**Background**

A crop-scouting service company builds its own field equipment. Its scouts walk vegetable rows looking for early infection, and they see too few plants in a day. The company needs a six-wheel solar rover that drives astride one row and surveys the plants from above and from the side.

**Goals**

- Carry 1 kg of survey sensors over the row, and change their height by 100 mm at about 40 mm/s.
- Pass over plants 130 mm wide and 400 mm tall, or 500 mm tall with the sensors at their highest.
- Drive at 0.45 m/s on firm, level ground. Start and climb on 15 degrees with the sensors at any height.
- Turn round at the row's end.
- Keep all six wheels loaded where neighbouring wheels stand 50 mm apart in height.
- Run on 12 V at an average of 35 W, for 1.5 hours without sun. Carry at least 15 W of solar panel.
- Log its position by satellite, and take a soil reading where it stands.
- Have one stop control that ends all powered motion but loses no data.

**Constraints**

- Volume: 50 a year.
- The wheels run in paths 60 mm wide, 400 mm apart between centres.
- At its lowest, no more than 550 x 550 mm and 600 mm high, for the van's rack. No more than 15 kg with sensors, so that one person can lift it.
- It must survive a sideways push at its highest point, up to the push that tips it over.
- Rain, spray, dust and mud, 0 to 40 °C.
- Parts and labour: 2,500 euros each.
- The maker is a small machine and sheet-metal shop with one assembler. The tooling budget covers one simple mould.

## Design

**What the row and the slope ask**

1. **Loads.** I aim at 11 kg without sensors. My sum of the pieces comes nearer 12.5 kg, an estimate still to be weighed, so I size for 13.5 kg with sensors, or 22 N a wheel.
   - Climbing 15 degrees with a rolling resistance of 0.1 takes 13.5 x 9.81 x (0.26 + 0.097) x 0.067 / 6 = 0.53 N m a wheel.
   - A sideways push at the top tips the rover at 41 N when raised, and at 13.5 x 9.81 x 200 / 541 = 49 N when lowered. I size for 49 N.

**Keeping the row clear**

2. **Two side units and a roof.** Anything that crosses between the wheels below 400 mm hits plants. Each side therefore gets its own three wheels, links and electronics box, and only four posts and the roof join the sides. The narrowest gap, between the soil sensor and the thermal sensor, is 154 mm. The lowest point over the row is the air receiver's drain cock, at 454 mm lowered and 554 mm raised.

3. **Skid steering.** Steered corners would need four more actuators. Skidding costs torque instead. With a grip of 0.6, the front and rear wheels resist with 4 x 22 x 0.6 x 0.175 = 9.2 N m. That is 23 N a side, or 0.52 N m a wheel, and 0.67 with rolling resistance.

4. **Bogies that swing, rockers that don't.** Free rockers need a differential to keep the roof level. A cross shaft would run through the plants, and a linkage over the roof would have to follow the lift. I let the two rear wheels of each side swing on a bogie, +-24 degrees, and clamp the rocker to its carrier. An arc slot gives +-8 degrees for setting it.
   - A middle wheel 50 mm below both its neighbours, with 262.5 mm from front axle to bogie pivot, asks the bogie for arcsin(50 / 175) + arctan(25 / 262.5) = 22 degrees. Stops at 20 would leave it hanging. The rocker's lower edge is cut back ahead of the bogie pivot, to clear the middle motor's lead.
   - The worst standing load on one clamp is a side's whole weight on its front wheel: 66 N x 0.18 = 12 N m.
   - The M6 lock screw at 32 mm holds 0.15 x 4,000 x 0.032 = 19 N m.
   - The price is that the rover stands on four points.

**Wheels that spare the gearbox**

5. **Drive.** Six stock 12 V gearmotors, 131:1, give 1 N m rated, 2.4 N m peak and 76 rpm, which is 0.53 m/s unloaded on 134 mm tyres. The shaft is 7 mm off centre, so the body lies up the leg.

6. **Hollow spindle.** A wheel hung on the 6 mm motor shaft would load the gearbox's bearing with every knock. Each 6061 motor mount therefore carries a spindle with two 6802 bearings, and the shaft turns inside it, driving the rim through a broached adapter. A side force of 49 N at the ground bends the spindle's 15/12.05 mm section with 49 x 67 / 193 = 17 MPa, against a yield of 240.

7. **Links.** Rockers and bogies are 6 mm 5052 plate with legs 34 wide. The weakest place is the rocker's arc slot for the lock screw, which leaves 18 mm of width. The same 49 N, 148 mm ahead of it, bends it with 49 x 148 / 109 = 67 MPa and, acting at the ground 168 mm below, twists it with 49 x 168 / (0.22 x 18 x 36) = 58 MPa. Together that is (67^2 + 3 x 58^2)^0.5 = 121 MPa against a yield of 190. The bogies turn on pairs of sealed 608 bearings.

**A lift that is also the frame**

8. **Air posts.** Four screw actuators need four motors kept in step, and guides beside them. A stock 25 mm cylinder has a 10 mm rod, and these posts are the rover's only columns. I make four cylinders with 16 mm rods, (16/10)^4 = 6.6 times as stiff.
   - Bore 22 at 4 bar gives 4 x 152, or about 600 N up, and about 280 N down. The roof with sensors weighs 64 N.
   - At the tipping push one side carries everything. The weakest section is the 6.4 mm undercut at the rod's foot: (49 x 258 - 132 x 18) / 2 / 25.7 = 200 MPa, against a yield of about 340 for normalised C45. Tightening the rod adds tension there, so its torque has to be worked out to keep the total below that.

9. **Holding and levelling.** Each side has a closed-centre valve and a stroke sensor, and the controller is meant to keep the sides within 5 mm, which is to be tested. Throttled inlets keep the light roof from leaping. One lift uses 0.4 l of free air from a 0.18 l receiver, so 5 bar falls to 2.8.

10. **Clevises.** All four feet face the same way, so the left pair stands on 12 mm standoffs and takes pins with a longer grip.

11. **Roof.** A 6 mm plate carries two 10 W panels. At the tipping push its two 36 mm beams, less two 4 mm holes each, see 23,400 / 336 = 70 MPa, against 190 for 5052. A 1 mm folded pan, 56 deep, closes them into a box beam and keeps plants off the hoses.

**Power, signals and sky**

12. **Supply.** The three-cell, 6 Ah battery averages about 11 V, so it holds 66 Wh, or 1.9 hours at 35 W. It sits in the left box, and pulling its plug cuts it off. A latching stop button drops one relay on each of the three boards, while the computer stays on.

13. **Leads.** Motor leads run along the links. One coiled trunk a side takes up the 100 mm stroke. Air hoses all move with the roof and never flex.

14. **Antenna.** On the roof it would shade the cells, and under it there is no sky. It sits on a bracket behind the right rear corner, inside the tyres' length.

15. **Boxes.** The computer's box is shut against rain, so an aluminium plug leads the processor's 4 W into the carrier.

**Making fifty a year**

- **Mould:** the single tool goes to the rim half. One shape serves both sides of all six wheels, 600 a year.
- **Laser-cut 5052:** links, roof plate, pan, bracket and lids, with the accurate holes drilled or reamed in jigs.
- **Aluminium angle, 6063:** carriers. Their box tabs are what is left of the second flange, so nothing is welded.
- **Turned or milled:** cylinder parts, mounts, adapters and clevises.
- **Printed PA12:** boxes, trays, bezel and hub caps, which would otherwise need more moulds.
- **Bought:** gearmotors, tyres, bearings, panels, air units, sensors and battery.

**Assembly and service**

1. Fit the bearing housing and bogie to the rocker, then the motor mounts and motors.
2. Bolt the rocker to its carrier. Close the rims on the tyres, and fit wheel, circlip, adapter and cap.
3. Build each post and pin it on. Equip the box and screw it up under the tabs.
4. Equip the roof, lower it on the sockets' pilots, screw it down and add the panels.
5. Connect leads and hoses, set the throttles, test the stop, and close the roof box and pan.

For service, the drain cock empties the receiver, and the valves' hand overrides then vent the cylinders. Each box comes off with four screws once its leads are free.

**Check against the brief**

- Sensors, 1 kg, and stroke, 100 mm: met. The 40 mm/s is set at the throttles, to be tested.
- Row 130 wide, 400 and 500 tall: met, with 154, 454 and 554.
- Speed: 0.53 m/s unloaded at 12 V, and 0.49 at the battery's average 11 V; loaded, to be tested. Below about 10.1 V it misses 0.45 even unloaded, so it needs a faster gear ratio, or an earlier battery cut-off that still leaves 1.5 hours.
- 15 degrees: torque met, 0.53 of 1 N m, or 0.53 x 6 / 4 = 0.8 with the front wheels unloaded. Raised and loaded, I estimate tipping backward at 19.9 degrees, and a start ramped over 1 s would ask for 18.0, which is thin. The controllers therefore ramp the start over 3 s, which asks for arctan(0.268 + 0.53 / 3 / 9.5) = 16.0 degrees. That leaves 3.9, to be tested.
- Turning: torque met, 0.67 of 1 N m; to be tested in soft soil.
- Six wheels loaded over 50 mm: missed. Middle and rear wheels follow 175 x sin 24 = 71 mm, and the middle wheels follow a 50 mm dip that crosses both paths. But on twisted ground, such as a dip on one side only, a front or middle wheel can lose its load. The cure is free rockers that swing 12 degrees, as twist takes arctan(50 / 262.5) = 10.8, coupled by push-pull cables that cross the row beneath the panels. Clevises and boxes must make room for the swing; is that worth the added cost and weight to the buyer?
- Run time 1.9 hours at 35 W, solar 20 W: met with new, warm cells. As 1.5 hours takes 80% of their capacity, the run time with cold or aged cells has to be worked out. The average draw is to be tested.
- Position: the roof masks one sector of sky; reception to be tested.
- Soil reading: missed without a helper. The probe tips stay 80 mm above the ground and read a sample held up to them. The sensor needs a driven slide with 80 + 72 = 152 mm of travel to sink its 72 mm probes, and the push this takes must be tested against the side's 66 N. The sensor's face is 75 mm from the middle, so the slide may bring it at most 75 - 65 = 10 mm nearer the row.
- Stop: met on the level, missed on a slope. There is no holding brake, and on 15 degrees I estimate a creep of 0.13 m/s, so it must be parked on the level. The front and rear gearmotors need spring-applied brakes that close just after the relays drop; their draw counts toward the 35 W, and a stop while backing downhill must be tested for tipping. Raised on 15 degrees, the rover bears (tan 19.9 - 0.268) x 9.5 = 0.89 m/s2 of slowing, so that stop must take at least 0.53 / 0.89 = 0.6 s. The brakes' torque and delay, and the braking resistors, have to be worked out for it. The brakes also need a free end on the motor's shaft, where the encoder sits now, and two more cores in the lead. The model below has no brakes, no slide for the soil sensor and no free rockers yet. It can't be released without the brakes and the slide, nor without free rockers unless the buyer gives up that need.
- Paths: met, with a 400 track and 48 mm tyres.
- Size 485 x 484 x 541: met. Mass about 13.5 kg with sensors: to be weighed. The brakes, the slide and the rockers' cables must stay within the 15 - 13.5 = 1.5 kg that this leaves.
- Sideways push: the roof beams, links and spindles hold by the sums above, the rod feet only once their tightening torque is settled; the clamped joints and the posts' guides are to be tested.
- Rain, spray, dust and mud: to be tested. The gearmotors are listed without a seal rating, so their sealing must be settled first.
- 0 to 40 °C: not shown. The shut boxes' heat in the sun at 40 has to be worked out.
- Cost: not costed; parts and labour must be priced against the 2,500 euros before release. Skid steering, stock gearmotors, one mould and printed boxes serve it; the made cylinders, the brakes and the slide work against it.

design.py (build123d, millimetres) builds the pieces and their assembly, and ends with product, the parts list, where each made piece names the folder of its shop programs. Its other words: bodies: what moves as one, the first standing still; joins: how the copies of a body hold; joints: a tree, each at 0 in the pose drawn; stops: copies that meet at the end of a range; rolls: how it runs on the floor; cables: drawn only; order: each copy with the way it comes from, and how far; show: about six seconds of the product at work; along: threaded on before the wire is fixed; carries: the load of its use; yearly: how many are made in a year; spec: the ratings, loads, sizes and flows of such a product; drives: what moves each axis; tools: tool points with their payload. Part 1 of 3:

FILE: design.py
"""Six-wheel solar straddle rover with a pneumatic roof lift. x across, front toward -y, z up."""
from functools import cache
from math import atan2, cos, degrees, hypot, radians, sin

from build123d import *


SIDES = (-1, 1)  # left, right; sizes named _X are measured from the middle of the tunnel

# ---- wheels
TYRE_D, TYRE_W, TRACK, AXLE_PITCH = 134, 48, 400, 175
AXLE_Z = TYRE_D / 2
TYRE_WALL = 3.5
SIDEWALL_SEAM = (90, 93, 0.5)  # from and to in degrees from the crown, depth
TREAD_DEPTH, TREAD_BLOCKS, TREAD_GAP, TREAD_REACH, TREAD_ROWS = 1.8, 20, 3.5, 76, (-36, -12, 12, 36)  # last three in degrees
BEAD_D, BEAD_Z, RIM_D, RIM_Z, RIM_STEP, RIM_WALL, WEB_Z = 62, 16, 68, 18.5, 0.8, 2.5, 9
HUB_D, HUB_Z, HUB_CAP_T, RIM_BOLT_R, RIM_BOLTS, WHEEL_PHASE = 18, 21.5, 1.5, 17, 4, 65
FOAM_D, FOAM_T = 124, 20
WHEEL_BEARING_BORE, WHEEL_BEARING_D, WHEEL_BEARING_W = 15, 24, 5  # 6802 with rubber seals
RIM_RIB_D, RIM_RIB_T, RIM_BOSS_D, REGISTER_D, REGISTER_H, RIM_INSERT_L = 21.5, 1, 8, 5.6, 1.5, 6
SHOULDER_D, CIRCLIP_GROOVE_D, CIRCLIP_GROOVE_W = 17.5, 14.3, 1.1  # the groove of a DIN 471 circlip 15
BEARINGS_Z = RIM_RIB_T + WHEEL_BEARING_W
ADAPTER_D, ADAPTER_T, STEM_D, STEM_Z, D_BORE_L, D_BORE_PLAY = 41, 2, 11.5, -7, 12, 0.03

# ---- 37D gearmotor face: six M3 on a 31 circle; boss 12 and shaft 6 with a flat, both 7 off centre
MOTOR_D, MOTOR_L, MOTOR_PCD, MOTOR_BOSS_D, MOTOR_BOSS_L = 36.8, 69, 31, 12, 6.5
MOTOR_AT = (7, 0)  # the stock motor's body lies up the leg from its axle
MOTOR_FACE_X = 183  # the stock motor's gearbox reaches past the leg into the rim
SHAFT_D, SHAFT_L, SHAFT_FLAT, SHAFT_FLAT_L = 6, 15.5, 5.4, 12
GEARBOX_L, CAN_D, SLEEVE_FROM, SLEEVE_TO = 26.5, 35, 52, 65
MOTOR_SCREW_ANGLES = (-90, -30, 30, 90)
MOUNT_D, MOUNT_H, MOUNT_POCKET_D, CUP_D, SPINDLE_BORE = 42, 11, 37.2, 40, 12.05
MOUNT_FLOOR = 3.6  # keeps the M3 x 6 screws off the gears, which lie 3 behind the face
PADDLE_L, PADDLE_W, PADDLE_T = 46, 26, 6
MOUNT_HOLES = [(37, -7), (37, 7)]
DOWEL_D, DOWEL_L, DOWEL_HOLE_D, MOUNT_DOWELS = 3, 10, 3.1, [(32, 0), (41.5, 0)]

# ---- side unit
BODY_Y, LINK_T, LEG_W, LEG_END, CLIP_AT = 5, 6, 34, 27.5, 72
CARRIER_X, CARRIER_T, CARRIER_L, CARRIER_H, CARRIER_TOP = 156, 5, 192, 80, 230
TAB_W, TAB_REACH, TAB_HOLE_IN, TAB_HOLES = 31, 20, 12, (-89, -73, 73, 89)
CARRIER_SLOT_L, CARRIER_SLOT_W, CARRIER_SLOT_Z = 96, 15, 211
SHIM_T = 1
ROCKER_X = CARRIER_X + CARRIER_T
BOGIE_X = ROCKER_X + LINK_T + SHIM_T
ROCKER_Z, ROCKER_SLOPE, ROCKER_TRIM = 168, 41, 8
LOCK_R, LOCK_SLOT_W = 32, 6.8
BOGIE_Y, BOGIE_Z, BOGIE_SWING = AXLE_PITCH / 2, 152, 24
BOGIE_SLOPE = degrees(atan2(BOGIE_Z - AXLE_Z, BOGIE_Y))
STOP_R, STOP_D, STOP_SLOT_W, BOGIE_SINK_D = 21, 6, 6.8, 12.6
BEARING_BORE, BEARING_D, BEARING_W = 8, 22, 7  # 608 with rubber seals
HOUSING_D, HOUSING_L, FLANGE_D, FLANGE_T, FLANGE_R, FLANGE_ANGLES = 28, 19, 42, 2.5, 17.5, (90, 210, 330)

# ---- lift posts; heights are above the clevis pin
POST_X, POST_PITCH, REAR_PIN_Z, FRONT_DROP = 182, 165, 210, 16
CLEVIS_W, CLEVIS_TOP, CLEVIS_BOSS_D, CLEVIS_BOSS_TOP = 30, 42, 28, 48
CLEVIS_BACK, FORK_FROM, FORK_TO, CLEVIS_FRONT, FORK_TOP, LIP_TO, LIP_T = -21, -9, 5, 9, 26, 20.5, 10
PIN_D, PIN_HEAD_D, PIN_HEAD_T, PIN_HEAD_AF, PIN_TAIL_D, PIN_TAIL_X, PIN_NUT_L = 8, 13, 3, 11, 6, 210, 10.5
BORE, STROKE = 22, 100
ROD_D, BARREL_D, BARREL_Z, BARREL_L, BARREL_THREAD = 16, 26, 130, 135, 14
ROD_FOOT, ROD_FLAT_AF, ROD_FLAT_L = 14, 14, 8
GLAND_Z, GLAND_AF, GLAND_HEX_H, GLAND_THREAD_D, GLAND_THREAD_L = 81, 27, 7, 22, 8
CAP_D, COLLAR_Z, NECK_D, NECK_H, COLLAR_H = 44, 94, 26, 16, 50
SOCKET_H, SOCKET_PCD, REED_W, REED_FLOOR, REED_SCREW_Z = 62, 35, 6, 19, 33
WAIST_Z, SOCKET_FLANGE_T, PILOT_D, PILOT_H = 40, 8, 24, 4
CUSHION_T, CUSHION_PROUD, CUSHION_D, CUSHION_BORE = 2, 0.4, 21.5, 17.5
NOSE_D, NOSE_L, CAP_THREAD_L = 24.6, 5.5, 9  # the barrel's plain ends, on which the O-rings seal
STROKE_SENSOR_L, STROKE_SENSOR_W, STROKE_SCREW_ANGLE = 105, 9, 60
STROKE_TIP_D, STROKE_TIP_L, STROKE_WELL_D, STROKE_WELL_L = 4, 13.5, 4.5, 15  # the sensor's tip reaches up into the socket, past the lowered magnet
BUSH_SEAT_D, BUSH_L, SEAL_ROOM, PISTON_RECESS, PISTON_NUT_L = 19.5, 16, 2.8, 12, 11
PORT_FACE, COLLAR_PORT_Z, SOCKET_PORT_Z, COLLAR_TURN = 21, 30.5, 23, -30  # M5 ports
SOCKET_Z = BARREL_Z + BARREL_L - BARREL_THREAD
PISTON_Z = BARREL_Z + CUSHION_PROUD + STROKE
PISTON_L = BARREL_L - STROKE - 2 * CUSHION_PROUD
ROD_L = PISTON_Z + PISTON_RECESS - CLEVIS_BOSS_TOP
ROD_TOP = ROD_L + PISTON_L - PISTON_RECESS + PISTON_NUT_L
BUSH_FROM = GLAND_THREAD_L + SEAL_ROOM
CUSHION_RECESS = CUSHION_T - CUSHION_PROUD
SEAL_GROOVE, WIPER_GROOVE, NOSE_GROOVE = (16, 19.4, 17.6), (2, 5, 20), (10.5, 12.6, 26.9)  # from, to, diameter
MAGNET, MAGNET_Z, PISTON_CAP_T = (15, 20, 4), 24, 6  # bore, diameter, height

# ---- roof
ROOF_W, ROOF_L, ROOF_T, ROOF_Y = 485, 365, 6, -12
ROOF_Z = REAR_PIN_Z + SOCKET_Z + SOCKET_H
ROOF_SLOT_X, ROOF_SLOT_W, ROOF_SLOTS = 224, 7, ((-94, 48), (0, 72), (94, 48))  # middle, length
WINDOW_X, WINDOW_Y, BEAM_W, SPINE_W, RIB_W, PAD_R = 209, 157, 36, 24, 14, 26
PANEL_W, PANEL_L, PANEL_H, PANEL_FRAME, PANEL_ROWS, PANEL_COLUMNS = 220, 330, 12, 7.5, 6, 4
CELL_GAP, CELL_CORNER = 1, 3
PANEL_HOLES = [(x, y) for x in (-104.5, 104.5) for y in (-95, 95)]
FRONT_BEAM_Y, REAR_BEAM_Y = BODY_Y - POST_PITCH / 2, BODY_Y + POST_PITCH / 2
# What hangs under the roof, with its place and its screws
COMPRESSOR_AT, COMPRESSOR_HOLES = (-90, FRONT_BEAM_Y), [(x, y) for x in (-45, 45) for y in (-11, 11)]
RECEIVER_AT, RECEIVER_HOLES, AIR_DROP = (55, FRONT_BEAM_Y), [(x, y) for x in (-67, 67) for y in (-11, 11)], 27
VALVE_X, VALVE_Y, VALVE_H, VALVE_HOLES, VALVE_PORTS = 100, 28, 25, [(0, -25), (0, 25)], (-14, -5, 5, 14)
CHARGER_AT, CAMERA_AT, RANGER_AT = (-50, 20), (0, 20), (0, -140)
CHARGER_HOLES, CAMERA_HOLES, RANGER_HOLES = [(0, -35), (0, 35)], [(0, -24), (0, 24)], [(0, -20), (0, 20)]
REGULATOR_X, REGULATOR_REACH, USB_CLIP_AT = -15, 17, (112, 99)
PAN_T, PAN_DEPTH, PAN_FLANGE, PAN_SCREW_OUT, PAN_FLOOR_X, PAN_TOP_X, PAN_SLANT = 1, 56, 14, 8, 128, 156, (10, 48)  # the webs widen between these depths
PAN_WEBS = {-1: (-105, 36, 14, (44, 96, 149)), 1: (72, 76, 42, (84, 116, 149))}  # front and rear: outer face, half width and depth of the notch, screws

# ---- roof box, drawn with y toward the front and z down from the roof
ROOF_BOX_AT, ROOF_BOX_W, ROOF_BOX_L, ROOF_BOX_H, ROOF_EAR_T = (0, 126), 164, 64, 40, 5
ROOF_BOX_HOLES = [(x, y) for x in (-88, 88) for y in (-27, 27)]
ROOF_LID_L, ROOF_LID_T, ROOF_LID_HOLES, WEEP_HOLE = 80, 1.5, [(x, y) for x in (-76, 0, 76) for y in (-35, 35)], (70, -24)
POWER_BOARD_W, POWER_BOARD_L, POWER_BOARD_Z = 148, 52, 6
POWER_HOLES = [(side * x, y) for side in SIDES for x, y in ((45, 9), (68, -21))]
POWER_PLUGS, POWER_PLUG_Y = sorted(side * (9 + 11 * k) for side in SIDES for k in range(6)), 18
ROOF_GLAND_AT, TRUNK_POWER_AT, TRUNK_SIGNAL_AT = (9.5, 23), (57, 5), (59, -4)
BUTTON_Z, SWITCH_X, PANEL_PLUG_Y = 18, 34, -5

# ---- trunks: coiled cords through M20 glands
TRUNK_D, USB_D, ENTRY_D, ENTRY_L, ENTRY_THREAD, ENTRY_WALL = 8.5, 4, 20, 28, 10, 4
COIL_X, COIL_R, COIL_PITCH, COIL_TURNS = 142, 25.5, 12, 2.5

# ---- satellite antenna, under open sky behind the roof's right rear corner; the bracket's sizes run from its axis
ANTENNA_AT, ANTENNA_D, ANTENNA_H, ANTENNA_STUD_D, ANTENNA_STUD_L = (210, 216), 46, 15, 12, 10
BRACKET_W, BRACKET_T, BRACKET_BEND_R, BRACKET_DROP, BRACKET_STUD_HOLE_D = 50, 3, 4, 53, 12.5
BRACKET_WEB_Y, BRACKET_SCREW_Y, BRACKET_EDGE_Y, BRACKET_CLIP_Z = -42, -58, -70, -35
BRACKET_HOLES, BRACKET_PIN_HOLES = [(side * 16, BRACKET_SCREW_Y) for side in SIDES], [(side * 6, BRACKET_SCREW_Y) for side in SIDES]
COAX_D, PIGTAIL_D = 2.8, 1.4  # RG174, and the thin lead inside the box
JACK_AT, JACK_D, JACK_L, JACK_TAIL, JACK_AF, JACK_HOLE_D = (20.5, -34), 6.35, 11, 8, 8, 6.5  # SMA bulkhead jack, 1/4-36 UNS, in the right box's rear wall

# ---- boxes, drawn with x along, y up and z out of the open side
BOX_L, BOX_H, BOX_DEPTH, WALL = 190, 61, 60, 2
BOX_Z = CARRIER_TOP - CARRIER_T - BOX_H / 2
LID_GAP, LID_GASKET_T, LID_T, BEZEL_T, BEZEL_BEVEL, PANE_L, PANE_H, PANE_T = 1.4, 2, 3, 8, 5.5, 177, 48, 3
LID_HOLES, LID_STOP_D, NOTCH_W = [(x, y) for x in (-84, 84) for y in (-19, 19)], 6.4, 7
TRAY_L, TRAY_H, TRAY_Z, TRAY_T, BOSS_H, TRAY_HOLES = 157, 54, -17, 2, 4, [(x, y) for x in (-74, 74) for y in (-22, 22)]
BOARD_L, BOARD_H, BOARD_T, BOARD_Y, BOARD_HOLES = 132, 40, 1.6, 6.5, [(x, y) for x in (-54, 54) for y in (-16, 16)]
BOARD_Z = TRAY_Z + TRAY_T + BOSS_H
PLUG_PITCH, PLUG_Z, TRUNK_AT, USB_Y = 20, -6.3, (-3, -30), -10.5
BATTERY_PLUG_Y, TRUNK_POWER_Y, TRUNK_SIGNAL_Y = 0, 4.5, -8.4  # on the drive boards' ends
BATTERY_L, BATTERY_H, BATTERY_T, BATTERY_BACK, BATTERY_PLAY, FINGER_GAP = 136, 50, 26.6, -45.5, 1.5, 34
BATTERY_PAD_W, BATTERY_PAD_T, BATTERY_PAD_X = 20, 8, 56
COMPUTER_AT, COMPUTER_Z, PROCESSOR_H, COMPUTER_HOLES = (-10, -1), -39, 5, [(x, y) for x in (-24, 24) for y in (-16.5, 16.5)]  # compute module, holes 48 x 33
HAT_TOP, HAT_SOCKET_AT, HAT_SOCKET_D, HAT_SOCKET_H = 11.6, (-15, 8), 3, 2.5  # U.FL antenna socket with its plug
HEAT_PLUG_D, HEAT_BOSS_D, HEAT_PAD_T, HEAT_GAP = 22, 16, 1, 0.8
LENS_AT, THERMAL_AT = (0, -7), (46, -4)
SIDE_CAMERA_T = 5  # behind the window, where the middle motor's plug and its latch lie under it
SOIL_AT, SOIL_W, SOIL_H, SOIL_T, SOIL_SEAM_Z, PROBE_PITCH, PROBE_L = (-73, -7.5), 46, 70, 16, 11, 10, 72
SOIL_HOLES = [(x - SOIL_AT[0], y - SOIL_AT[1]) for x, y in LID_HOLES[:2]]  # its screws hold that end of the lid too

CUT = Mode.SUBTRACT


# ---------------------------------------------------------------- sketches and plain features

def outline(points, plane=Plane.XY):
    """A face through corners (a, b) or (a, b, radius)."""
    with BuildSketch(plane) as sketch:
        with BuildLine():
            Polyline(*[p[:2] for p in points], close=True)
        make_face()
        for p in points:
            if len(p) > 2:
                fillet(sketch.vertices().sort_by_distance((*p[:2], 0))[0], p[2])
    return sketch.sketch


def section(points):
    """The half section (radius, z) of a round piece."""
    return outline(points, Plane.XZ)


def block(xs, ys, zs, mode=Mode.ADD):
    with Locations((sum(xs) / 2, sum(ys) / 2, sum(zs) / 2)):
        Box(abs(xs[1] - xs[0]), abs(ys[1] - ys[0]), abs(zs[1] - zs[0]), mode=mode)


def peg(d, start, way, length, mode=Mode.ADD):
    with Locations(Plane(start, z_dir=way)):
        Cylinder(d / 2, length, align=(Align.CENTER, Align.CENTER, Align.MIN), mode=mode)


def pegs(d, points, z0, z1, mode=Mode.ADD):
    with Locations(*[(x, y, (z0 + z1) / 2) for x, y in points]):
        Cylinder(d / 2, abs(z1 - z0), mode=mode)


def holes(d, points, z0, z1):
    pegs(d, points, z0, z1, CUT)


def hexagon(across_flats, z=0):
    with BuildSketch(Plane.XY.offset(z)) as sketch:
        RegularPolygon(across_flats / 2, 6, major_radius=False)
    return sketch.sketch


def flats(across, z0, z1):
    for side in SIDES:
        block((side * across / 2, side * across), (-across, across), (z0, z1), CUT)


def polar(radius, angle, centre=(0, 0)):
    return centre[0] + radius * cos(radians(angle)), centre[1] + radius * sin(radians(angle))


def on_leg(axle, slope, along, across=0):
    return polar(across, slope + 90, polar(along, slope, axle))


def moved(points, by):
    return [(x + by[0], y + by[1]) for x, y in points]


def sleeve_profile(bore, d, length, edge=0.3):
    return [(bore / 2, 0), (d / 2 - edge, 0), (d / 2, edge), (d / 2, length - edge), (d / 2 - edge, length), (bore / 2, length)]


def grooved(r, groove):
    z0, z1, d = groove
    return [(r, z0), (d / 2, z0), (d / 2, z1), (r, z1)]


def turned(profile):
    with BuildPart() as piece:
        revolve(section(profile), Axis.Z)
    return piece.part


CENTRE = [(0, 0)]


# ---------------------------------------------------------------- wheels and their drives

def tread_band(plane, first, last, depth):
    """A strip of the tyre's section between two angles from the crown."""
    middle, r = (TYRE_D / 2 - TYRE_W / 2, 0), TYRE_W / 2
    with BuildSketch(plane) as sketch:
        with BuildLine():
            inner = CenterArc(middle, r - depth, first, last - first)
            outer = CenterArc(middle, r + 1, first, last - first)
            Line(inner @ 0, outer @ 0)
            Line(inner @ 1, outer @ 1)
        make_face()
    return sketch.sketch


def tyre_section():
    middle, r = (TYRE_D / 2 - TYRE_W / 2, 0), TYRE_W / 2
    seat, lip = BEAD_D / 2 + 0.2, RIM_D / 2 + 0.3
    with BuildSketch(Plane.XZ) as sketch:
        with BuildLine():
            outer = CenterArc(middle, r, -98, 196)
            inner = CenterArc(middle, r - TYRE_WALL, -105, 210)
            for end, side in enumerate(SIDES):
                bead = [outer @ end, (lip, side * (RIM_Z + 0.5)), (lip, side * BEAD_Z), (seat, side * BEAD_Z)]
                Polyline(*bead, (seat, side * (BEAD_Z - 2.5)), (lip + 2, side * (BEAD_Z - 2.5)), inner @ end)
        make_face()
    return sketch.sketch


@cache
def make_tyre():
    with BuildPart(mode=Mode.PRIVATE) as gap:
        revolve(tread_band(Plane.XZ.rotated((0, 0, 180 / TREAD_BLOCKS - TREAD_GAP / 2)), -TREAD_REACH, TREAD_REACH, TREAD_DEPTH), Axis.Z, TREAD_GAP)
    with BuildPart() as tyre:
        revolve(tyre_section(), Axis.Z)
        for angle in TREAD_ROWS:
            revolve(tread_band(Plane.XZ, angle - 3.5, angle + 3.5, TREAD_DEPTH - 0.2), Axis.Z, mode=CUT)
        for side in SIDES:
            revolve(tread_band(Plane.XZ, side * SIDEWALL_SEAM[0], side * SIDEWALL_SEAM[1], SIDEWALL_SEAM[2]), Axis.Z, mode=CUT)
        with PolarLocations(0, TREAD_BLOCKS, WHEEL_PHASE):
            add(gap.part, mode=CUT)
    return tyre.part


def make_tyre_insert():
    with BuildPart() as insert:
        Cylinder(FOAM_D / 2, FOAM_T, align=(Align.CENTER, Align.CENTER, Align.MIN))
        holes(BEAD_D + 0.4, CENTRE, 0, FOAM_T)
    return insert.part


RIM_SEAT_R = WHEEL_BEARING_D / 2 - 0.04  # bored after moulding; nylon needs this much press
RIM_BOLT_HOLES = [polar(RIM_BOLT_R, 360 * k / RIM_BOLTS) for k in range(RIM_BOLTS)]


def make_rim_half():
    """Each half carries a bearing, and two spigots that enter the other half."""
    seat, rim, bearing, under = BEAD_D / 2, RIM_D / 2, RIM_SEAT_R, WEB_Z - RIM_WALL
    hub = bearing + RIM_WALL
    with BuildPart() as half:
        revolve(section([(RIM_RIB_D / 2, 0), (hub, 0), (hub + 0.1, under, 1), (seat - 2.4, under, 1), (seat - 2.3, 0), (seat, 0), (seat + 0.2, BEAD_Z, 0.3), (rim, BEAD_Z), (rim - 0.1, RIM_Z),
                         (seat + 0.6, RIM_Z), (seat + 0.4, RIM_Z - RIM_STEP, 0.3), (seat - 2, RIM_Z - RIM_STEP, 1.2), (seat - 2.2, WEB_Z, 1.2), (bearing + 0.5, WEB_Z), (bearing, BEARINGS_Z), (bearing, RIM_RIB_T), (RIM_RIB_D / 2, RIM_RIB_T)]), Axis.Z)
        with Locations(*RIM_BOLT_HOLES):
            Cone(RIM_BOSS_D / 2, RIM_BOSS_D / 2 + 0.1, under, align=(Align.CENTER, Align.CENTER, Align.MIN))
        pegs(REGISTER_D, RIM_BOLT_HOLES[::2], -REGISTER_H, 0)
        chamfer(half.edges().group_by(Axis.Z)[0], 0.4)
        holes(REGISTER_D + 0.1, RIM_BOLT_HOLES[1::2], 0, REGISTER_H + 0.2)
        holes(3.4, RIM_BOLT_HOLES, -REGISTER_H, WEB_Z)
        holes(4, RIM_BOLT_HOLES, WEB_Z - RIM_INSERT_L, WEB_Z)
    return half.part


def make_hub_cap():
    r, top = HUB_D / 2, HUB_Z - WEB_Z - ADAPTER_T
    with BuildPart() as cap:
        revolve(section([(r - 2, 0), (ADAPTER_D / 2, 0), (ADAPTER_D / 2, 0.5), (ADAPTER_D / 2 - 0.6, HUB_CAP_T), (r, HUB_CAP_T, 1), (r, top - 0.6), (r - 0.6, top), (3, top), (3, top - 3), (0, top - 3), (0, top - 5),
                         (r - 2, top - 5)]), Axis.Z)
        holes(3.4, RIM_BOLT_HOLES, 0, HUB_CAP_T)
    return cap.part


def d_bore():
    """Slides on the gearmotor's shaft."""
    with BuildSketch() as sketch:
        Circle((SHAFT_D + D_BORE_PLAY) / 2)
        with Locations((0, SHAFT_FLAT - SHAFT_D / 2 + D_BORE_PLAY / 2)):
            Rectangle(SHAFT_D, SHAFT_D, align=(Align.CENTER, Align.MIN), mode=CUT)
    return sketch.sketch


def adapter_profile():
    """z = 0 is the middle of the wheel."""
    r, stem, top, relief = ADAPTER_D / 2, STEM_D / 2, WEB_Z + ADAPTER_T, SHAFT_D / 2 + 0.5
    return [(0, STEM_Z + relief), (relief, STEM_Z), (stem - 0.5, STEM_Z), (stem, STEM_Z + 0.5), (stem, WEB_Z), (r, WEB_Z), (r, top), (relief, top), (relief, STEM_Z + D_BORE_L), (0, STEM_Z + D_BORE_L)]


def make_wheel_adapter():  # takes only the torque from the shaft to the rim
    with BuildPart() as adapter:
        revolve(section(adapter_profile()), Axis.Z)
        extrude(d_bore(), WEB_Z, both=True, mode=CUT)
        holes(3.4, RIM_BOLT_HOLES, WEB_Z, WEB_Z + ADAPTER_T)
    return adapter.part


MOTOR_HOLES = [polar(MOTOR_PCD / 2, a, MOTOR_AT) for a in MOTOR_SCREW_ANGLES]
GEARBOX_HOLES = [polar(MOTOR_PCD / 2, 30 + 60 * k) for k in range(6)]


def mount_outline():
    with BuildSketch() as sketch:
        with Locations(MOTOR_AT):
            Circle(MOUNT_D / 2)
        Rectangle(PADDLE_L, PADDLE_W, align=(Align.MIN, Align.CENTER))
        fillet(sketch.vertices().group_by(Axis.X)[-1], 3)
        fillet([v for v in sketch.vertices() if abs(hypot(v.X - MOTOR_AT[0], v.Y) - MOUNT_D / 2) < 0.01 and 0 < v.X < PADDLE_L], 9)
    return sketch.sketch


def spindle_profile(link_x):
    """From the cup's floor to the tip; z = 0 is the inner face of the link."""
    bore, seat, wheel, floor = SPINDLE_BORE / 2, WHEEL_BEARING_BORE / 2 - 0.005, TRACK / 2 - link_x, MOTOR_FACE_X + MOUNT_FLOOR - link_x
    groove, tip = (wheel + BEARINGS_Z, wheel + BEARINGS_Z + CIRCLIP_GROOVE_W, CIRCLIP_GROOVE_D), wheel + BEARINGS_Z + 2 * CIRCLIP_GROOVE_W
    return [(bore, floor), (SHOULDER_D / 2, floor), (SHOULDER_D / 2, wheel - BEARINGS_Z), (seat, wheel - BEARINGS_Z), *grooved(seat, groove), (seat, tip - 0.4), (seat - 0.4, tip), (bore, tip)]


def motor_mount(link_x):
    """A cup for the gearbox, with the hollow spindle that the wheel runs on."""
    face = MOTOR_FACE_X - link_x
    with BuildPart() as mount:
        extrude(mount_outline(), -PADDLE_T)
        pegs(MOUNT_D, [MOTOR_AT], -MOUNT_H, 0)
        pegs(CUP_D, [MOTOR_AT], 0, face + MOUNT_FLOOR)
        holes(MOUNT_POCKET_D, [MOTOR_AT], -MOUNT_H, face)
        holes(SPINDLE_BORE, CENTRE, face, face + MOUNT_FLOOR)
        revolve(section(spindle_profile(link_x)), Axis.Z)
        with Locations(*[(x, y, face + MOUNT_FLOOR) for x, y in MOTOR_HOLES]):
            CounterSinkHole(1.7, 3.4, MOUNT_FLOOR, counter_sink_angle=90)
        holes(4.5, MOUNT_HOLES, -PADDLE_T, 0)
        holes(DOWEL_D - 0.02, MOUNT_DOWELS, -PADDLE_T, 0)
    return mount.part


def make_front_motor_mount():
    return motor_mount(ROCKER_X)


def make_motor_mount():
    return motor_mount(BOGIE_X)


def make_gearmotor():
    r, shaft = CAN_D / 2, [(-MOTOR_AT[0], 0)]
    with BuildPart() as motor:
        revolve(section([(0, 0), (MOTOR_D / 2 - 0.5, 0), (MOTOR_D / 2, -0.5), (MOTOR_D / 2, -GEARBOX_L), (r, -GEARBOX_L), (r, -SLEEVE_FROM), (r - 2, -SLEEVE_FROM), (r - 2, -SLEEVE_TO), (r, -SLEEVE_TO),
                         (r, 0.8 - MOTOR_L), (r - 0.8, -MOTOR_L), (2, -MOTOR_L), (2, 2 - MOTOR_L), (0, 2 - MOTOR_L)]), Axis.Z)
        pegs(MOTOR_BOSS_D, shaft, 0, MOTOR_BOSS_L)
        chamfer(motor.edges().group_by(Axis.Z)[-1], 0.8)
        holes(SHAFT_D + 0.06, shaft, -10, MOTOR_BOSS_L)
        holes(3, GEARBOX_HOLES, -4, 0)
    return motor.part


def make_encoder_sleeve():
    return turned([(CAN_D / 2 - 2, -SLEEVE_TO), (CAN_D / 2 + 0.2, -SLEEVE_TO), (CAN_D / 2 + 0.2, -SLEEVE_FROM), (CAN_D / 2 - 2, -SLEEVE_FROM)])


def make_motor_shaft():
    tip = MOTOR_BOSS_L + SHAFT_L
    with BuildPart() as shaft:
        pegs(SHAFT_D, CENTRE, -10, tip)
        chamfer(shaft.edges().group_by(Axis.Z)[-1], 0.4)
        block((-SHAFT_D, SHAFT_D), (SHAFT_FLAT - SHAFT_D / 2, SHAFT_D), (tip - SHAFT_FLAT_L, tip), CUT)
    return shaft.part


def make_circlip():
    with BuildPart() as clip:
        add(ring(CIRCLIP_GROOVE_D, 18.2, 1))
        block((0, WHEEL_BEARING_D), (-1.2, 1.2), (0, 1), CUT)
    return clip.part


# ---------------------------------------------------------------- rocker, bogie and carrier

FRONT_AXLE = (-AXLE_PITCH - BODY_Y, AXLE_Z - ROCKER_Z)  # from the rocker's pivot
BOGIE_PIVOT = (BOGIE_Y - BODY_Y, BOGIE_Z - ROCKER_Z)
BOGIE_LEGS = [((-BOGIE_Y, AXLE_Z - BOGIE_Z), BOGIE_SLOPE), ((BOGIE_Y, AXLE_Z - BOGIE_Z), 180 - BOGIE_SLOPE)]
FLANGE_HOLES = [polar(FLANGE_R, a) for a in FLANGE_ANGLES]


def mount_holes(legs, pattern=MOUNT_HOLES):
    return [on_leg(axle, slope, *hole) for axle, slope in legs for hole in pattern]


def clip_holes(legs):
    return [on_leg(axle, slope, CLIP_AT) for axle, slope in legs]


def arc_slot(centre, radius, angle, swing, width, pin):
    """A slot whose ends a pin meets after that swing each way."""
    half = swing - degrees((width - pin) / 2 / radius)
    with BuildSketch() as sketch:
        SlotArc(CenterArc(centre, radius, angle - half, 2 * half, mode=Mode.PRIVATE), width)
    return sketch.sketch


def rocker_outline():
    leg = lambda along, side: on_leg(FRONT_AXLE, ROCKER_SLOPE, along, side * LEG_W / 2)
    return outline([(*leg(LEG_END, 1), 2), (*leg(LEG_END, -1), 2), (*leg(134, -1), 20), (-52, -18, 20), (20, -19), (57, -15, 6), (68, -46, 8), (98, -46, 8), (109, -14, 14), (80, 12, 5),
                    (13, 16, 3), (8, 42, 3), (-6, 42, 3), (-11, 16, 3), (-45, 14, 20), (-67, 3, 20), (*leg(122, 1), 20)])


def stop_slot():
    return arc_slot(BOGIE_PIVOT, STOP_R, 270, BOGIE_SWING, STOP_SLOT_W, STOP_D)


def lock_slot():
    return arc_slot((0, 0), LOCK_R, 180, ROCKER_TRIM, LOCK_SLOT_W, 6)


def make_rocker():
    legs = [(FRONT_AXLE, ROCKER_SLOPE)]
    with BuildPart() as rocker:
        extrude(rocker_outline(), LINK_T, dir=(0, 0, 1))
        extrude(stop_slot(), LINK_T, dir=(0, 0, 1), mode=CUT)
        extrude(lock_slot(), LINK_T, dir=(0, 0, 1), mode=CUT)
        holes(8.1, CENTRE, 0, LINK_T)
        holes(HOUSING_D, [BOGIE_PIVOT], 0, LINK_T)
        holes(4, mount_holes(legs), 0, LINK_T)
        holes(DOWEL_HOLE_D, mount_holes(legs, MOUNT_DOWELS), 0, LINK_T)
        holes(3, moved(FLANGE_HOLES, BOGIE_PIVOT) + clip_holes(legs), 0, LINK_T)
    return rocker.part


def bogie_outline():
    peak = LEG_W / 2 / cos(radians(BOGIE_SLOPE))
    ends = [[(*on_leg(axle, slope, LEG_END, side * LEG_W / 2), 2) for side in (1, -1)] for axle, slope in BOGIE_LEGS]
    return outline([(0, peak, 12), *ends[0], (0, -peak, 14), *ends[1]])


def make_bogie():
    with BuildPart() as bogie:
        extrude(bogie_outline(), LINK_T, dir=(0, 0, 1))
        with Locations((0, 0, LINK_T)):
            CounterSinkHole(BEARING_BORE / 2 + 0.01, BOGIE_SINK_D / 2, counter_sink_angle=90)
        holes(STOP_D - 0.02, [(0, -STOP_R)], 0, LINK_T)
        holes(4, mount_holes(BOGIE_LEGS), 0, LINK_T)
        holes(DOWEL_HOLE_D, mount_holes(BOGIE_LEGS, MOUNT_DOWELS), 0, LINK_T)
        holes(3, clip_holes(BOGIE_LEGS), 0, LINK_T)
    return bogie.part


def housing_profile():
    """z = 0 is the bogie's end."""
    seat, r, rib = BEARING_D / 2 - 0.005, HOUSING_D / 2 - 0.03, BEARING_D / 2 - 1.5
    return [(seat + 0.3, 0), (r - 0.4, 0), (r, 0.4), (r, LINK_T), (FLANGE_D / 2, LINK_T), (FLANGE_D / 2, LINK_T + FLANGE_T), (r, LINK_T + FLANGE_T), (r, HOUSING_L - 0.4), (r - 0.4, HOUSING_L),
            (seat + 0.3, HOUSING_L), (seat, HOUSING_L - 0.3), (seat, HOUSING_L - BEARING_W), (rib, HOUSING_L - BEARING_W), (rib, BEARING_W), (seat, BEARING_W), (seat, 0.3)]


def make_bearing_housing():
    with BuildPart() as housing:
        revolve(section(housing_profile()), Axis.Z)
        holes(3.4, FLANGE_HOLES, LINK_T, LINK_T + FLANGE_T)
    return housing.part


BEARING_SPACER = (8.2, 12, HOUSING_L - 2 * BEARING_W)
FORK_SLEEVE = (8.2, 12, FORK_TO - FORK_FROM - 0.05)
CLEVIS_STANDOFF = (8.2, 16, POST_X - CLEVIS_FRONT - ROCKER_X)
BOGIE_PIN_L, BOGIE_PIN_THREAD, BOGIE_PIN_SLOT = 38, 13.5, (2, 1.4)  # the slot's width and depth


def make_bearing_spacer():
    return turned(sleeve_profile(*BEARING_SPACER))


def bogie_pin_profile():
    """z = 0 is the countersunk head, flush with the bogie."""
    r, head = BEARING_BORE / 2 - 0.005, BOGIE_SINK_D / 2 - 0.3
    return [(0, 0), (head, 0), (head, 0.3), (r, 0.3 + head - r), (r, BOGIE_PIN_L - 0.8), (r - 0.8, BOGIE_PIN_L), (0, BOGIE_PIN_L)]


def make_bogie_pin():
    width, depth = BOGIE_PIN_SLOT
    with BuildPart() as pin:
        revolve(section(bogie_pin_profile()), Axis.Z)
        block((-BOGIE_SINK_D, BOGIE_SINK_D), (-width / 2, width / 2), (0, depth), CUT)
    return pin.part


def carrier_sizes(rear):
    """Outline, pin holes, pivot and lock hole of a carrier whose rear end lies toward rear * x; y runs down from its top."""
    at = lambda along, z: (rear * along, CARRIER_TOP - z)
    end, low = CARRIER_L / 2, CARRIER_TOP - CARRIER_H
    edge = [at(end, CARRIER_TOP), at(end, 198), at(66, 186), at(24, low), at(-48, low), at(-end, 182), at(-end, CARRIER_TOP)]
    return edge, [at(POST_PITCH / 2, REAR_PIN_Z), at(-POST_PITCH / 2, REAR_PIN_Z - FRONT_DROP)], at(0, ROCKER_Z), at(-LOCK_R, ROCKER_Z)


def carrier(rear):
    """Cut from aluminium angle; z = 0 is the outer face."""
    edge, pins, pivot, lock = carrier_sizes(rear)
    with BuildPart() as plate:
        extrude(outline(edge), CARRIER_T, dir=(0, 0, 1))
        for end in SIDES:
            block((end * CARRIER_L / 2, end * (CARRIER_L / 2 - TAB_W)), (0, CARRIER_T), (CARRIER_T, CARRIER_T + TAB_REACH))
        for x in TAB_HOLES:
            peg(4.5, (x, 0, CARRIER_T + TAB_HOLE_IN), (0, 1, 0), CARRIER_T, CUT)
        with BuildSketch():
            with Locations((0, CARRIER_TOP - CARRIER_SLOT_Z)):
                SlotOverall(CARRIER_SLOT_L, CARRIER_SLOT_W)
        extrude(amount=CARRIER_T, mode=CUT)
        holes(8.1, [*pins, pivot], 0, CARRIER_T)
        holes(6.1, [lock], 0, CARRIER_T)
    return plate.part


def make_left_carrier():
    return carrier(-1)


def make_right_carrier():
    return carrier(1)


# ---------------------------------------------------------------- lift posts

def clevis_side():
    low, lip = -CLEVIS_W / 2, CLEVIS_TOP - LIP_T
    return [(CLEVIS_BACK, low), (FORK_FROM, low), (FORK_FROM, FORK_TOP, 4.5), (FORK_TO, FORK_TOP, 4.5), (FORK_TO, low), (CLEVIS_FRONT, low), (CLEVIS_FRONT, lip, 4.5),  # inside radii
            (LIP_TO, lip), (LIP_TO, CLEVIS_TOP), (CLEVIS_BACK, CLEVIS_TOP)]


def make_clevis():
    with BuildPart() as clevis:
        extrude(outline(clevis_side(), Plane.XZ), CLEVIS_W / 2, both=True)
        with BuildSketch(Plane.YZ):
            Rectangle(2 * CLEVIS_W, CLEVIS_W, align=(Align.CENTER, Align.MAX))
            Circle(CLEVIS_W / 2, mode=CUT)
        extrude(amount=CLEVIS_W, both=True, mode=CUT)
        pegs(CLEVIS_BOSS_D, CENTRE, CLEVIS_TOP, CLEVIS_BOSS_TOP)
        holes(8, CENTRE, FORK_TOP - 1, CLEVIS_BOSS_TOP)
        peg(8.1, (CLEVIS_BACK, 0, 0), (1, 0, 0), CLEVIS_FRONT - CLEVIS_BACK, CUT)
    return clevis.part


PIN_GRIP = {-1: POST_X - CLEVIS_BACK - CARRIER_X, 1: POST_X + CLEVIS_FRONT - CARRIER_X}  # the clevises all face one way


def clevis_pin_profile(side):
    r, head, tail, grip, tip = PIN_D / 2, PIN_HEAD_D / 2, PIN_TAIL_D / 2, PIN_GRIP[side], PIN_TAIL_X - CARRIER_X
    return [(0, -PIN_NUT_L), (r - 0.8, -PIN_NUT_L), (r, 0.8 - PIN_NUT_L), (r, grip), (head, grip), (head, grip + PIN_HEAD_T), (tail, grip + PIN_HEAD_T), (tail, tip - 0.5), (tail - 0.5, tip), (0, tip)]


def clevis_pin(side):
    with BuildPart() as pin:
        revolve(section(clevis_pin_profile(side)), Axis.Z)
        flats(PIN_HEAD_AF, PIN_GRIP[side] + 0.5, PIN_GRIP[side] + PIN_HEAD_T)
    return pin.part


def make_left_clevis_pin():
    return clevis_pin(-1)


def make_right_clevis_pin():
    return clevis_pin(1)


def make_fork_sleeve():
    return turned(sleeve_profile(*FORK_SLEEVE))


def make_clevis_standoff():
    return turned(sleeve_profile(*CLEVIS_STANDOFF))


def rod_profile():
    r = ROD_D / 2 - 0.02
    return [(0, -ROD_FOOT), (3.2, -ROD_FOOT), (4, 0.8 - ROD_FOOT), (4, -2.5), (3.2, -2.5), (3.2, 0), (r - 0.6, 0), (r, 1.5), (r, ROD_L - 1.5), (r - 0.6, ROD_L), (4, ROD_L), (4, ROD_TOP - 0.8), (3.2, ROD_TOP), (0, ROD_TOP)]


def make_rod():
    with BuildPart() as rod:
        revolve(section(rod_profile()), Axis.Z)
        flats(ROD_FLAT_AF, 0, ROD_FLAT_L)
    return rod.part


PISTON_SEAL_SEAT = (11.6, 1.2)  # diameter, depth


def piston_profile():
    r, socket, spigot, top, (seat, deep) = BORE / 2 - 0.1, ROD_D / 2 + 0.05, MAGNET[0] / 2 - 0.05, PISTON_L - PISTON_CAP_T, PISTON_SEAL_SEAT
    return [(socket, 0), (r - 0.3, 0), (r, 0.3), *grooved(r, SEAL_GROOVE), (r, MAGNET_Z), (spigot, MAGNET_Z), (spigot, top - 0.4), (spigot - 0.4, top), (4.1, top),
            (4.1, PISTON_RECESS + deep), (seat / 2, PISTON_RECESS + deep), (seat / 2, PISTON_RECESS), (socket, PISTON_RECESS)]


def make_piston():
    return turned(piston_profile())


PISTON_CAP = (8.2, BORE - 0.2, PISTON_CAP_T)


def make_piston_cap():  # shuts the magnet in
    return turned(sleeve_profile(*PISTON_CAP))


def barrel_profile():
    r, bore, nose = BARREL_D / 2, BORE / 2, NOSE_D / 2
    end = [(bore, 1), (bore + 0.3, 0), (nose - 0.3, 0), (nose, 1), (nose, NOSE_L), (r, NOSE_L + 0.7)]
    return end + [(x, BARREL_L - z) for x, z in end[::-1]]


def make_barrel():
    return turned(barrel_profile())


def barrel_seat(mouth, way):
    """From the mouth of a collar or socket inward: thread, O-ring groove, the barrel's stop and the cushion's recess."""
    thread, land, recess, floor = BARREL_D / 2, NOSE_D / 2 + 0.05, CUSHION_D / 2 + 0.05, BARREL_THREAD + CUSHION_RECESS
    depths = [(thread, 0), (thread, CAP_THREAD_L), (land, CAP_THREAD_L), *grooved(land, NOSE_GROOVE), (land, BARREL_THREAD), (recess, BARREL_THREAD), (recess, floor), (CUSHION_BORE / 2, floor)]
    return [(r, mouth + way * depth) for r, depth in depths]


def collar_profile():
    r, neck, nut, stop = CAP_D / 2, NECK_D / 2, GLAND_THREAD_D / 2, BUSH_FROM + BUSH_L
    return [(nut, 0), (neck - 0.3, 0), (neck, 0.3), (neck, NECK_H), (r - 0.5, NECK_H), (r, NECK_H + 0.5), (r, COLLAR_H - 0.5), (r - 0.5, COLLAR_H), *barrel_seat(COLLAR_H, -1),
            (CUSHION_BORE / 2, stop), (BUSH_SEAT_D / 2, stop), (BUSH_SEAT_D / 2, GLAND_THREAD_L + 0.6), (BUSH_SEAT_D / 2 + 0.3, GLAND_THREAD_L), (nut, GLAND_THREAD_L)]


PORT_FLAT_W, PORT_DEPTH, PORT_BORE = 10, 5, 2.5


def air_port(z, way=1):
    """An M5 port on a flat toward way * y."""
    block((-CAP_D / 2, CAP_D / 2), (way * PORT_FACE, way * CAP_D), (z - PORT_FLAT_W / 2, z + PORT_FLAT_W / 2), CUT)
    peg(5, (0, way * PORT_FACE, z), (0, -way, 0), PORT_DEPTH, CUT)
    peg(PORT_BORE, (0, way * PORT_FACE, z), (0, -way, 0), PORT_FACE, CUT)


def make_collar():
    with BuildPart() as collar:
        revolve(section(collar_profile()), Axis.Z)
        air_port(COLLAR_PORT_Z)
    return collar.part


GUIDE_BUSH = (ROD_D + 0.1, BUSH_SEAT_D + 0.06, BUSH_L)  # pressing closes the bore by 0.03


def make_guide_bush():
    return turned(sleeve_profile(*GUIDE_BUSH))


def gland_profile():
    bore, r, thread, face = ROD_D / 2 + 0.2, GLAND_AF / 2 - 0.1, GLAND_THREAD_D / 2, COLLAR_Z - GLAND_Z
    tip = face + GLAND_THREAD_L - 0.1
    return [(bore, 0), (r, 0), (r + 3, 1), (r + 3, GLAND_HEX_H), (r, GLAND_HEX_H), (r, face), (thread - 0.7, face), (thread - 0.7, face + 2), (thread, face + 2), (thread, tip - 0.6), (thread - 0.6, tip), (bore, tip),
            *grooved(bore, WIPER_GROOVE)[::-1]]


def make_gland_nut():
    with BuildPart() as nut:
        revolve(section(gland_profile()), Axis.Z)
        extrude(hexagon(GLAND_AF), COLLAR_Z - GLAND_Z + GLAND_THREAD_L, mode=Mode.INTERSECT)
    return nut.part


def make_wiper():  # only its thin lip touches the rod
    r, (z0, z1, d) = ROD_D / 2, WIPER_GROOVE
    return turned([(d / 2, z0), (d / 2, z1), (r + 0.7, z1), (r + 0.7, z0 + 1.8), (r - 0.1, z0 + 0.4), (r - 0.1, z0), (r + 0.3, z0), (r + 1.1, z0 + 1), (r + 1.3, z0)])


SOCKET_HOLES, SOCKET_DOWEL = [polar(SOCKET_PCD / 2, 45 + 90 * k) for k in range(4)], (SOCKET_PCD / 2, 0)
SOCKET_ROOM, SOCKET_HOLLOW_D, SOCKET_HOLLOW_Z = 30, 20, 36
STROKE_SCREW, STROKE_SCREW_TAP = polar(SOCKET_PCD / 2, STROKE_SCREW_ANGLE + COLLAR_TURN), 6.5
STROKE_WELL = polar(SOCKET_PCD / 2, 90 + COLLAR_TURN)


def socket_profile(top):
    """Its pilot enters the roof plate."""
    r, pilot, hollow, tip = CAP_D / 2, PILOT_D / 2 - 0.03, SOCKET_HOLLOW_D / 2, top + PILOT_H
    return [(r - 0.5, 0), (r, 0.5), *grooved(r, (WAIST_Z, top - SOCKET_FLANGE_T, BARREL_D)), (r, top - 0.3), (r - 0.3, top), (pilot, top), (pilot, tip - 1), (pilot - 1, tip), (hollow, tip),
            (hollow, SOCKET_HOLLOW_Z), (0, SOCKET_HOLLOW_Z), (0, SOCKET_ROOM), (CUSHION_BORE / 2, SOCKET_ROOM), *barrel_seat(0, 1)[::-1]]


def socket(top, port):
    with BuildPart() as cap:
        revolve(section(socket_profile(top)), Axis.Z)
        holes(4, SOCKET_HOLES, top - SOCKET_FLANGE_T, top)
        holes(DOWEL_D - 0.02, [SOCKET_DOWEL], top - SOCKET_FLANGE_T, top)
        air_port(SOCKET_PORT_Z, port)
        block((-CAP_D, -REED_FLOOR), (-REED_W / 2, REED_W / 2), (0, WAIST_Z), CUT)
        peg(3, (-REED_FLOOR, 0, REED_SCREW_Z), (1, 0, 0), 6, CUT)
    return cap.part


def make_front_socket():
    return socket(SOCKET_H + FRONT_DROP, 1)


def make_socket():
    with BuildPart() as rear:
        add(socket(SOCKET_H, -1))
        holes(3, [STROKE_SCREW], 0, STROKE_SCREW_TAP)
        holes(STROKE_WELL_D, [STROKE_WELL], 0, STROKE_WELL_L)
    return rear.part


def make_end_cushion():  # stops the piston
    return ring(CUSHION_BORE, CUSHION_D, CUSHION_T)


THROTTLE_Z, THROTTLE_ARM, TWIN_ARM = 8, 15, 24


def throttle(arm, needles):
    with BuildPart() as elbow:
        pegs(5, CENTRE, -4, 0)
        pegs(9, CENTRE, 0, THROTTLE_Z)
        peg(8, (0, 0, THROTTLE_Z), (1, 0, 0), arm)
        for d, z0, z1 in ((9, THROTTLE_Z - 4.5, 13), (4, 13, 15), (6, 15, 17)):
            pegs(d, needles, z0, z1)
        holes(2, CENTRE, -4, THROTTLE_Z + 1)
        peg(2.5, (0, 0, THROTTLE_Z), (1, 0, 0), arm, CUT)
    return elbow.part


def make_throttle():
    return throttle(THROTTLE_ARM, CENTRE)


def make_twin_throttle():
    return throttle(TWIN_ARM, [(0, 0), (11, 0)])


def make_stroke_sensor():  # lies along the barrel and follows the piston's magnet
    w, r, screw_at = STROKE_SENSOR_W / 2, BARREL_D / 2, polar(SOCKET_PCD / 2, STROKE_SCREW_ANGLE)
    with BuildPart() as sensor:
        block((-w, w), (r - 2, r + 8), (-STROKE_SENSOR_L, 0))
        block((w, screw_at[0] + 3.5), (r - 2, screw_at[1] + 3.5), (-3, 0))
        pegs(STROKE_TIP_D, [(0, SOCKET_PCD / 2)], 0, STROKE_TIP_L)
        chamfer(sensor.edges().group_by(Axis.Z)[-1], 0.5)
        holes(BARREL_D + 0.2, CENTRE, -STROKE_SENSOR_L, 0)
        holes(3.2, [screw_at], -3, 0)
    return sensor.part


def make_reed_switch():
    with BuildPart() as reed:
        block((-REED_SCREW_Z + 1, 5), (0.1 - REED_W / 2, REED_W / 2 - 0.1), (0, 4))
        block((-REED_SCREW_Z + 1, -REED_SCREW_Z + 6), (0.1 - REED_W / 2, REED_W / 2 - 0.1), (4, 5))
        holes(3.2, CENTRE, 0, 4)
    return reed.part


# ---------------------------------------------------------------- roof

POSTS = [(side, y, REAR_PIN_Z - drop) for side in SIDES for y, drop in ((FRONT_BEAM_Y, FRONT_DROP), (REAR_BEAM_Y, 0))]
PILOT_HOLES = [(side * POST_X, y) for side, y, _ in POSTS]
POST_BOLTS, POST_DOWELS = [p for at in PILOT_HOLES for p in moved(SOCKET_HOLES, at)], moved(PILOT_HOLES, SOCKET_DOWEL)

PANEL_BOLTS = [p for side in SIDES for p in moved(PANEL_HOLES, (side * PANEL_W / 2, ROOF_Y))]
COMPRESSOR_BOLTS, RECEIVER_BOLTS, ROOF_BOX_BOLTS = moved(COMPRESSOR_HOLES, COMPRESSOR_AT), moved(RECEIVER_HOLES, RECEIVER_AT), moved(ROOF_BOX_HOLES, ROOF_BOX_AT)
VALVE_BOLTS = [p for side in SIDES for p in moved(VALVE_HOLES, (side * VALVE_X, VALVE_Y))]
SENSOR_BOLTS = moved(CHARGER_HOLES, CHARGER_AT) + moved(CAMERA_HOLES, CAMERA_AT) + moved(RANGER_HOLES, RANGER_AT)
BRACKET_BOLTS, BRACKET_DOWELS = moved(BRACKET_HOLES, ANTENNA_AT), moved(BRACKET_PIN_HOLES, ANTENNA_AT)
PAN_BOLTS = [(side * x, y + way * PAN_SCREW_OUT) for way, (y, _, _, screws) in PAN_WEBS.items() for side in SIDES for x in screws]
ROOF_CLEAR, ROOF_M4, ROOF_M3 = POST_BOLTS + PANEL_BOLTS, COMPRESSOR_BOLTS + RECEIVER_BOLTS + ROOF_BOX_BOLTS + PAN_BOLTS, [*VALVE_BOLTS, *SENSOR_BOLTS, *BRACKET_BOLTS, USB_CLIP_AT]


def roof_outline():
    with BuildSketch() as windows:
        with Locations((0, ROOF_Y)):
            Rectangle(2 * WINDOW_X, 2 * WINDOW_Y)
            Rectangle(SPINE_W, ROOF_L, mode=CUT)
        with Locations((0, FRONT_BEAM_Y), (0, REAR_BEAM_Y)):
            Rectangle(ROOF_W, BEAM_W, mode=CUT)
        with Locations(*[(x, BODY_Y) for x in (-VALVE_X, CHARGER_AT[0], VALVE_X)]):
            Rectangle(RIB_W, POST_PITCH, mode=CUT)
        with Locations(*[(side * (POST_X + PAD_R), y) for side, y, _ in POSTS]):
            Rectangle(4 * PAD_R, 2 * PAD_R, mode=CUT)
        with Locations(*[(x, y - RIB_W / 2) for x, y in PAN_BOLTS if y < 0]):  # lugs for the pan's front flange
            Rectangle(RIB_W + 2, BEAM_W, align=(Align.CENTER, Align.MIN), mode=CUT)
        fillet(windows.vertices(), 3.5)
    with BuildSketch() as plate:
        with Locations((0, ROOF_Y)):
            RectangleRounded(ROOF_W, ROOF_L, 2)
        add(windows.sketch, mode=CUT)
        for middle, length in ROOF_SLOTS:
            with Locations(*[(side * ROOF_SLOT_X, ROOF_Y + middle) for side in SIDES]):
                SlotOverall(length, ROOF_SLOT_W, rotation=90, mode=CUT)
    return plate.sketch


def make_roof_plate():
    with BuildPart() as roof:
        extrude(roof_outline(), ROOF_T, dir=(0, 0, 1))
        for d, points in ((PILOT_D, PILOT_HOLES), (DOWEL_D + 0.1, POST_DOWELS), (4.5, ROOF_CLEAR), (4, ROOF_M4), (3, ROOF_M3)):
            holes(d, points, 0, ROOF_T)
        holes(DOWEL_D - 0.02, BRACKET_DOWELS, 0, ROOF_T)
    return roof.part


PAN_WINDOWS = [(40, CAMERA_AT), (24, RECEIVER_AT), (26, (RECEIVER_AT[0] + REGULATOR_X, RECEIVER_AT[1] + AIR_DROP + REGULATOR_REACH))]  # lens, drain cock, filter bowl


def make_belly_pan():  # makes a box beam of the roof, and keeps the crop off its hoses and leads
    t, h, (upper, lower) = PAN_T, PAN_DEPTH, PAN_SLANT
    front, rear = [[(y - way * t, t - h, t), (y - way * t, 0, 2 * t), (y + way * PAN_FLANGE, 0), (y + way * PAN_FLANGE, -t), (y, -t, t), (y, -h, 2 * t)] for way, (y, *_) in PAN_WEBS.items()]
    with BuildPart() as pan:
        extrude(outline(front + rear[::-1], Plane.YZ), PAN_TOP_X, both=True)
        for side in SIDES:
            extrude(outline([(side * PAN_TOP_X, -upper), (side * PAN_FLOOR_X, -lower), (side * PAN_FLOOR_X, -h), (side * PAN_TOP_X, -h)], Plane.XZ), ROOF_L, both=True, mode=CUT)
        for y, notch, deep, _ in PAN_WEBS.values():
            block((-notch, notch), (y - PAN_FLANGE, y + PAN_FLANGE), (-deep, 0), CUT)
        for d, at in PAN_WINDOWS:
            holes(d, [at], -h, t - h)
        holes(4.5, PAN_BOLTS, -t, 0)
    return pan.part


LAMINATE_W, LAMINATE_L, LAMINATE_Z, LAMINATE_T, JUNCTION_Y = PANEL_W - 2 * PANEL_FRAME, PANEL_L - 2 * PANEL_FRAME, 7.5, 3, -60


def make_panel_frame():
    with BuildPart() as frame:
        block((0.1 - PANEL_W / 2, PANEL_W / 2 - 0.1), (-PANEL_L / 2, PANEL_L / 2), (0, PANEL_H))
        chamfer(frame.edges().filter_by(Axis.Z) + frame.edges().group_by(Axis.Z)[-1], 0.6)
        block((-LAMINATE_W / 2, LAMINATE_W / 2), (-LAMINATE_L / 2, LAMINATE_L / 2), (LAMINATE_Z, PANEL_H), CUT)
        block((4 - LAMINATE_W / 2, LAMINATE_W / 2 - 4), (4 - LAMINATE_L / 2, LAMINATE_L / 2 - 4), (0, PANEL_H), CUT)
        holes(4, PANEL_HOLES, 0, 7)
    return frame.part


def make_panel_laminate():
    with BuildPart() as laminate:
        block((-LAMINATE_W / 2, LAMINATE_W / 2), (-LAMINATE_L / 2, LAMINATE_L / 2), (LAMINATE_Z, LAMINATE_Z + LAMINATE_T))
        block((-15, 15), (JUNCTION_Y - 12, JUNCTION_Y + 12), (0.5, LAMINATE_Z))  # junction box
    return laminate.part


def make_panel_cells():
    w, l, z = LAMINATE_W - 6, LAMINATE_L - 10, LAMINATE_Z + LAMINATE_T
    with BuildPart() as cells:
        block((-w / 2, w / 2), (-l / 2 - 2, l / 2 - 2), (z, z + 1))
        with BuildSketch(Plane.XY.offset(z + 1)):
            with Locations((0, -2)):
                with GridLocations(0, l / PANEL_ROWS, 1, PANEL_ROWS - 1):
                    Rectangle(w, CELL_GAP)
                with GridLocations(w / PANEL_COLUMNS, 0, PANEL_COLUMNS - 1, 1):
                    Rectangle(CELL_GAP, l)
        extrude(amount=-0.5, mode=CUT)
        with BuildSketch(Plane.XY.offset(z)):  # the white backing shows at the cells' clipped corners
            with Locations((0, -2)):
                with GridLocations(w / PANEL_COLUMNS, l / PANEL_ROWS, PANEL_COLUMNS + 1, PANEL_ROWS + 1):
                    RegularPolygon(CELL_CORNER, 4)
        extrude(amount=1, mode=CUT)
    return cells.part


def foot(length, width, hole_d, points):
    block((-length / 2, length / 2), (-width / 2, width / 2), (-3, 0))
    holes(hole_d, points, -3, 0)


def push_in(at, way, length=8):
    """The stub of a push-in fitting for 4 mm hose."""
    peg(8, at, way, length)
    peg(2.5, Vector(at) + Vector(way) * 2, way, length, CUT)


def make_compressor():
    with BuildPart() as compressor:
        foot(100, BEAM_W, 4.5, COMPRESSOR_HOLES)
        peg(36, (-38, 0, -24), (1, 0, 0), 48)
        block((-30, 10), (-8, 8), (-10, -3))
        block((10, 38), (-17, 17), (-46, -3))
        push_in((38, 0, -AIR_DROP), (1, 0, 0))
    return compressor.part


# Regulator, pressure switch, relief valve, drain cock
RECEIVER_PORTS = [((REGULATOR_X, AIR_DROP, -AIR_DROP), (0, 1, 0)), ((64, 0, -AIR_DROP), (1, 0, 0)), ((38, AIR_DROP, -AIR_DROP), (0, 1, 0)), ((0, 0, -2 * AIR_DROP), (0, 0, -1))]


def make_receiver():
    with BuildPart() as room:
        peg(45, (-58.5, 0, -AIR_DROP), (1, 0, 0), 117)
        fillet(room.edges().filter_by(GeomType.CIRCLE), 10)
    with BuildPart() as receiver:
        peg(47, (-60, 0, -AIR_DROP), (1, 0, 0), 120)
        fillet(receiver.edges().filter_by(GeomType.CIRCLE), 11)
        foot(144, BEAM_W, 4.5, RECEIVER_HOLES)
        block((-45, 45), (-8, 8), (-8, -3))
        for at, way in RECEIVER_PORTS:
            peg(14, at, -Vector(way), 8)
        push_in((-59, 0, -AIR_DROP), (-1, 0, 0), 11)
        add(room.part, mode=CUT)
        peg(2.5, (-70, 0, -AIR_DROP), (1, 0, 0), 15, CUT)
        for at, way in RECEIVER_PORTS:
            peg(10, at, -Vector(way), 9, CUT)
    return receiver.part
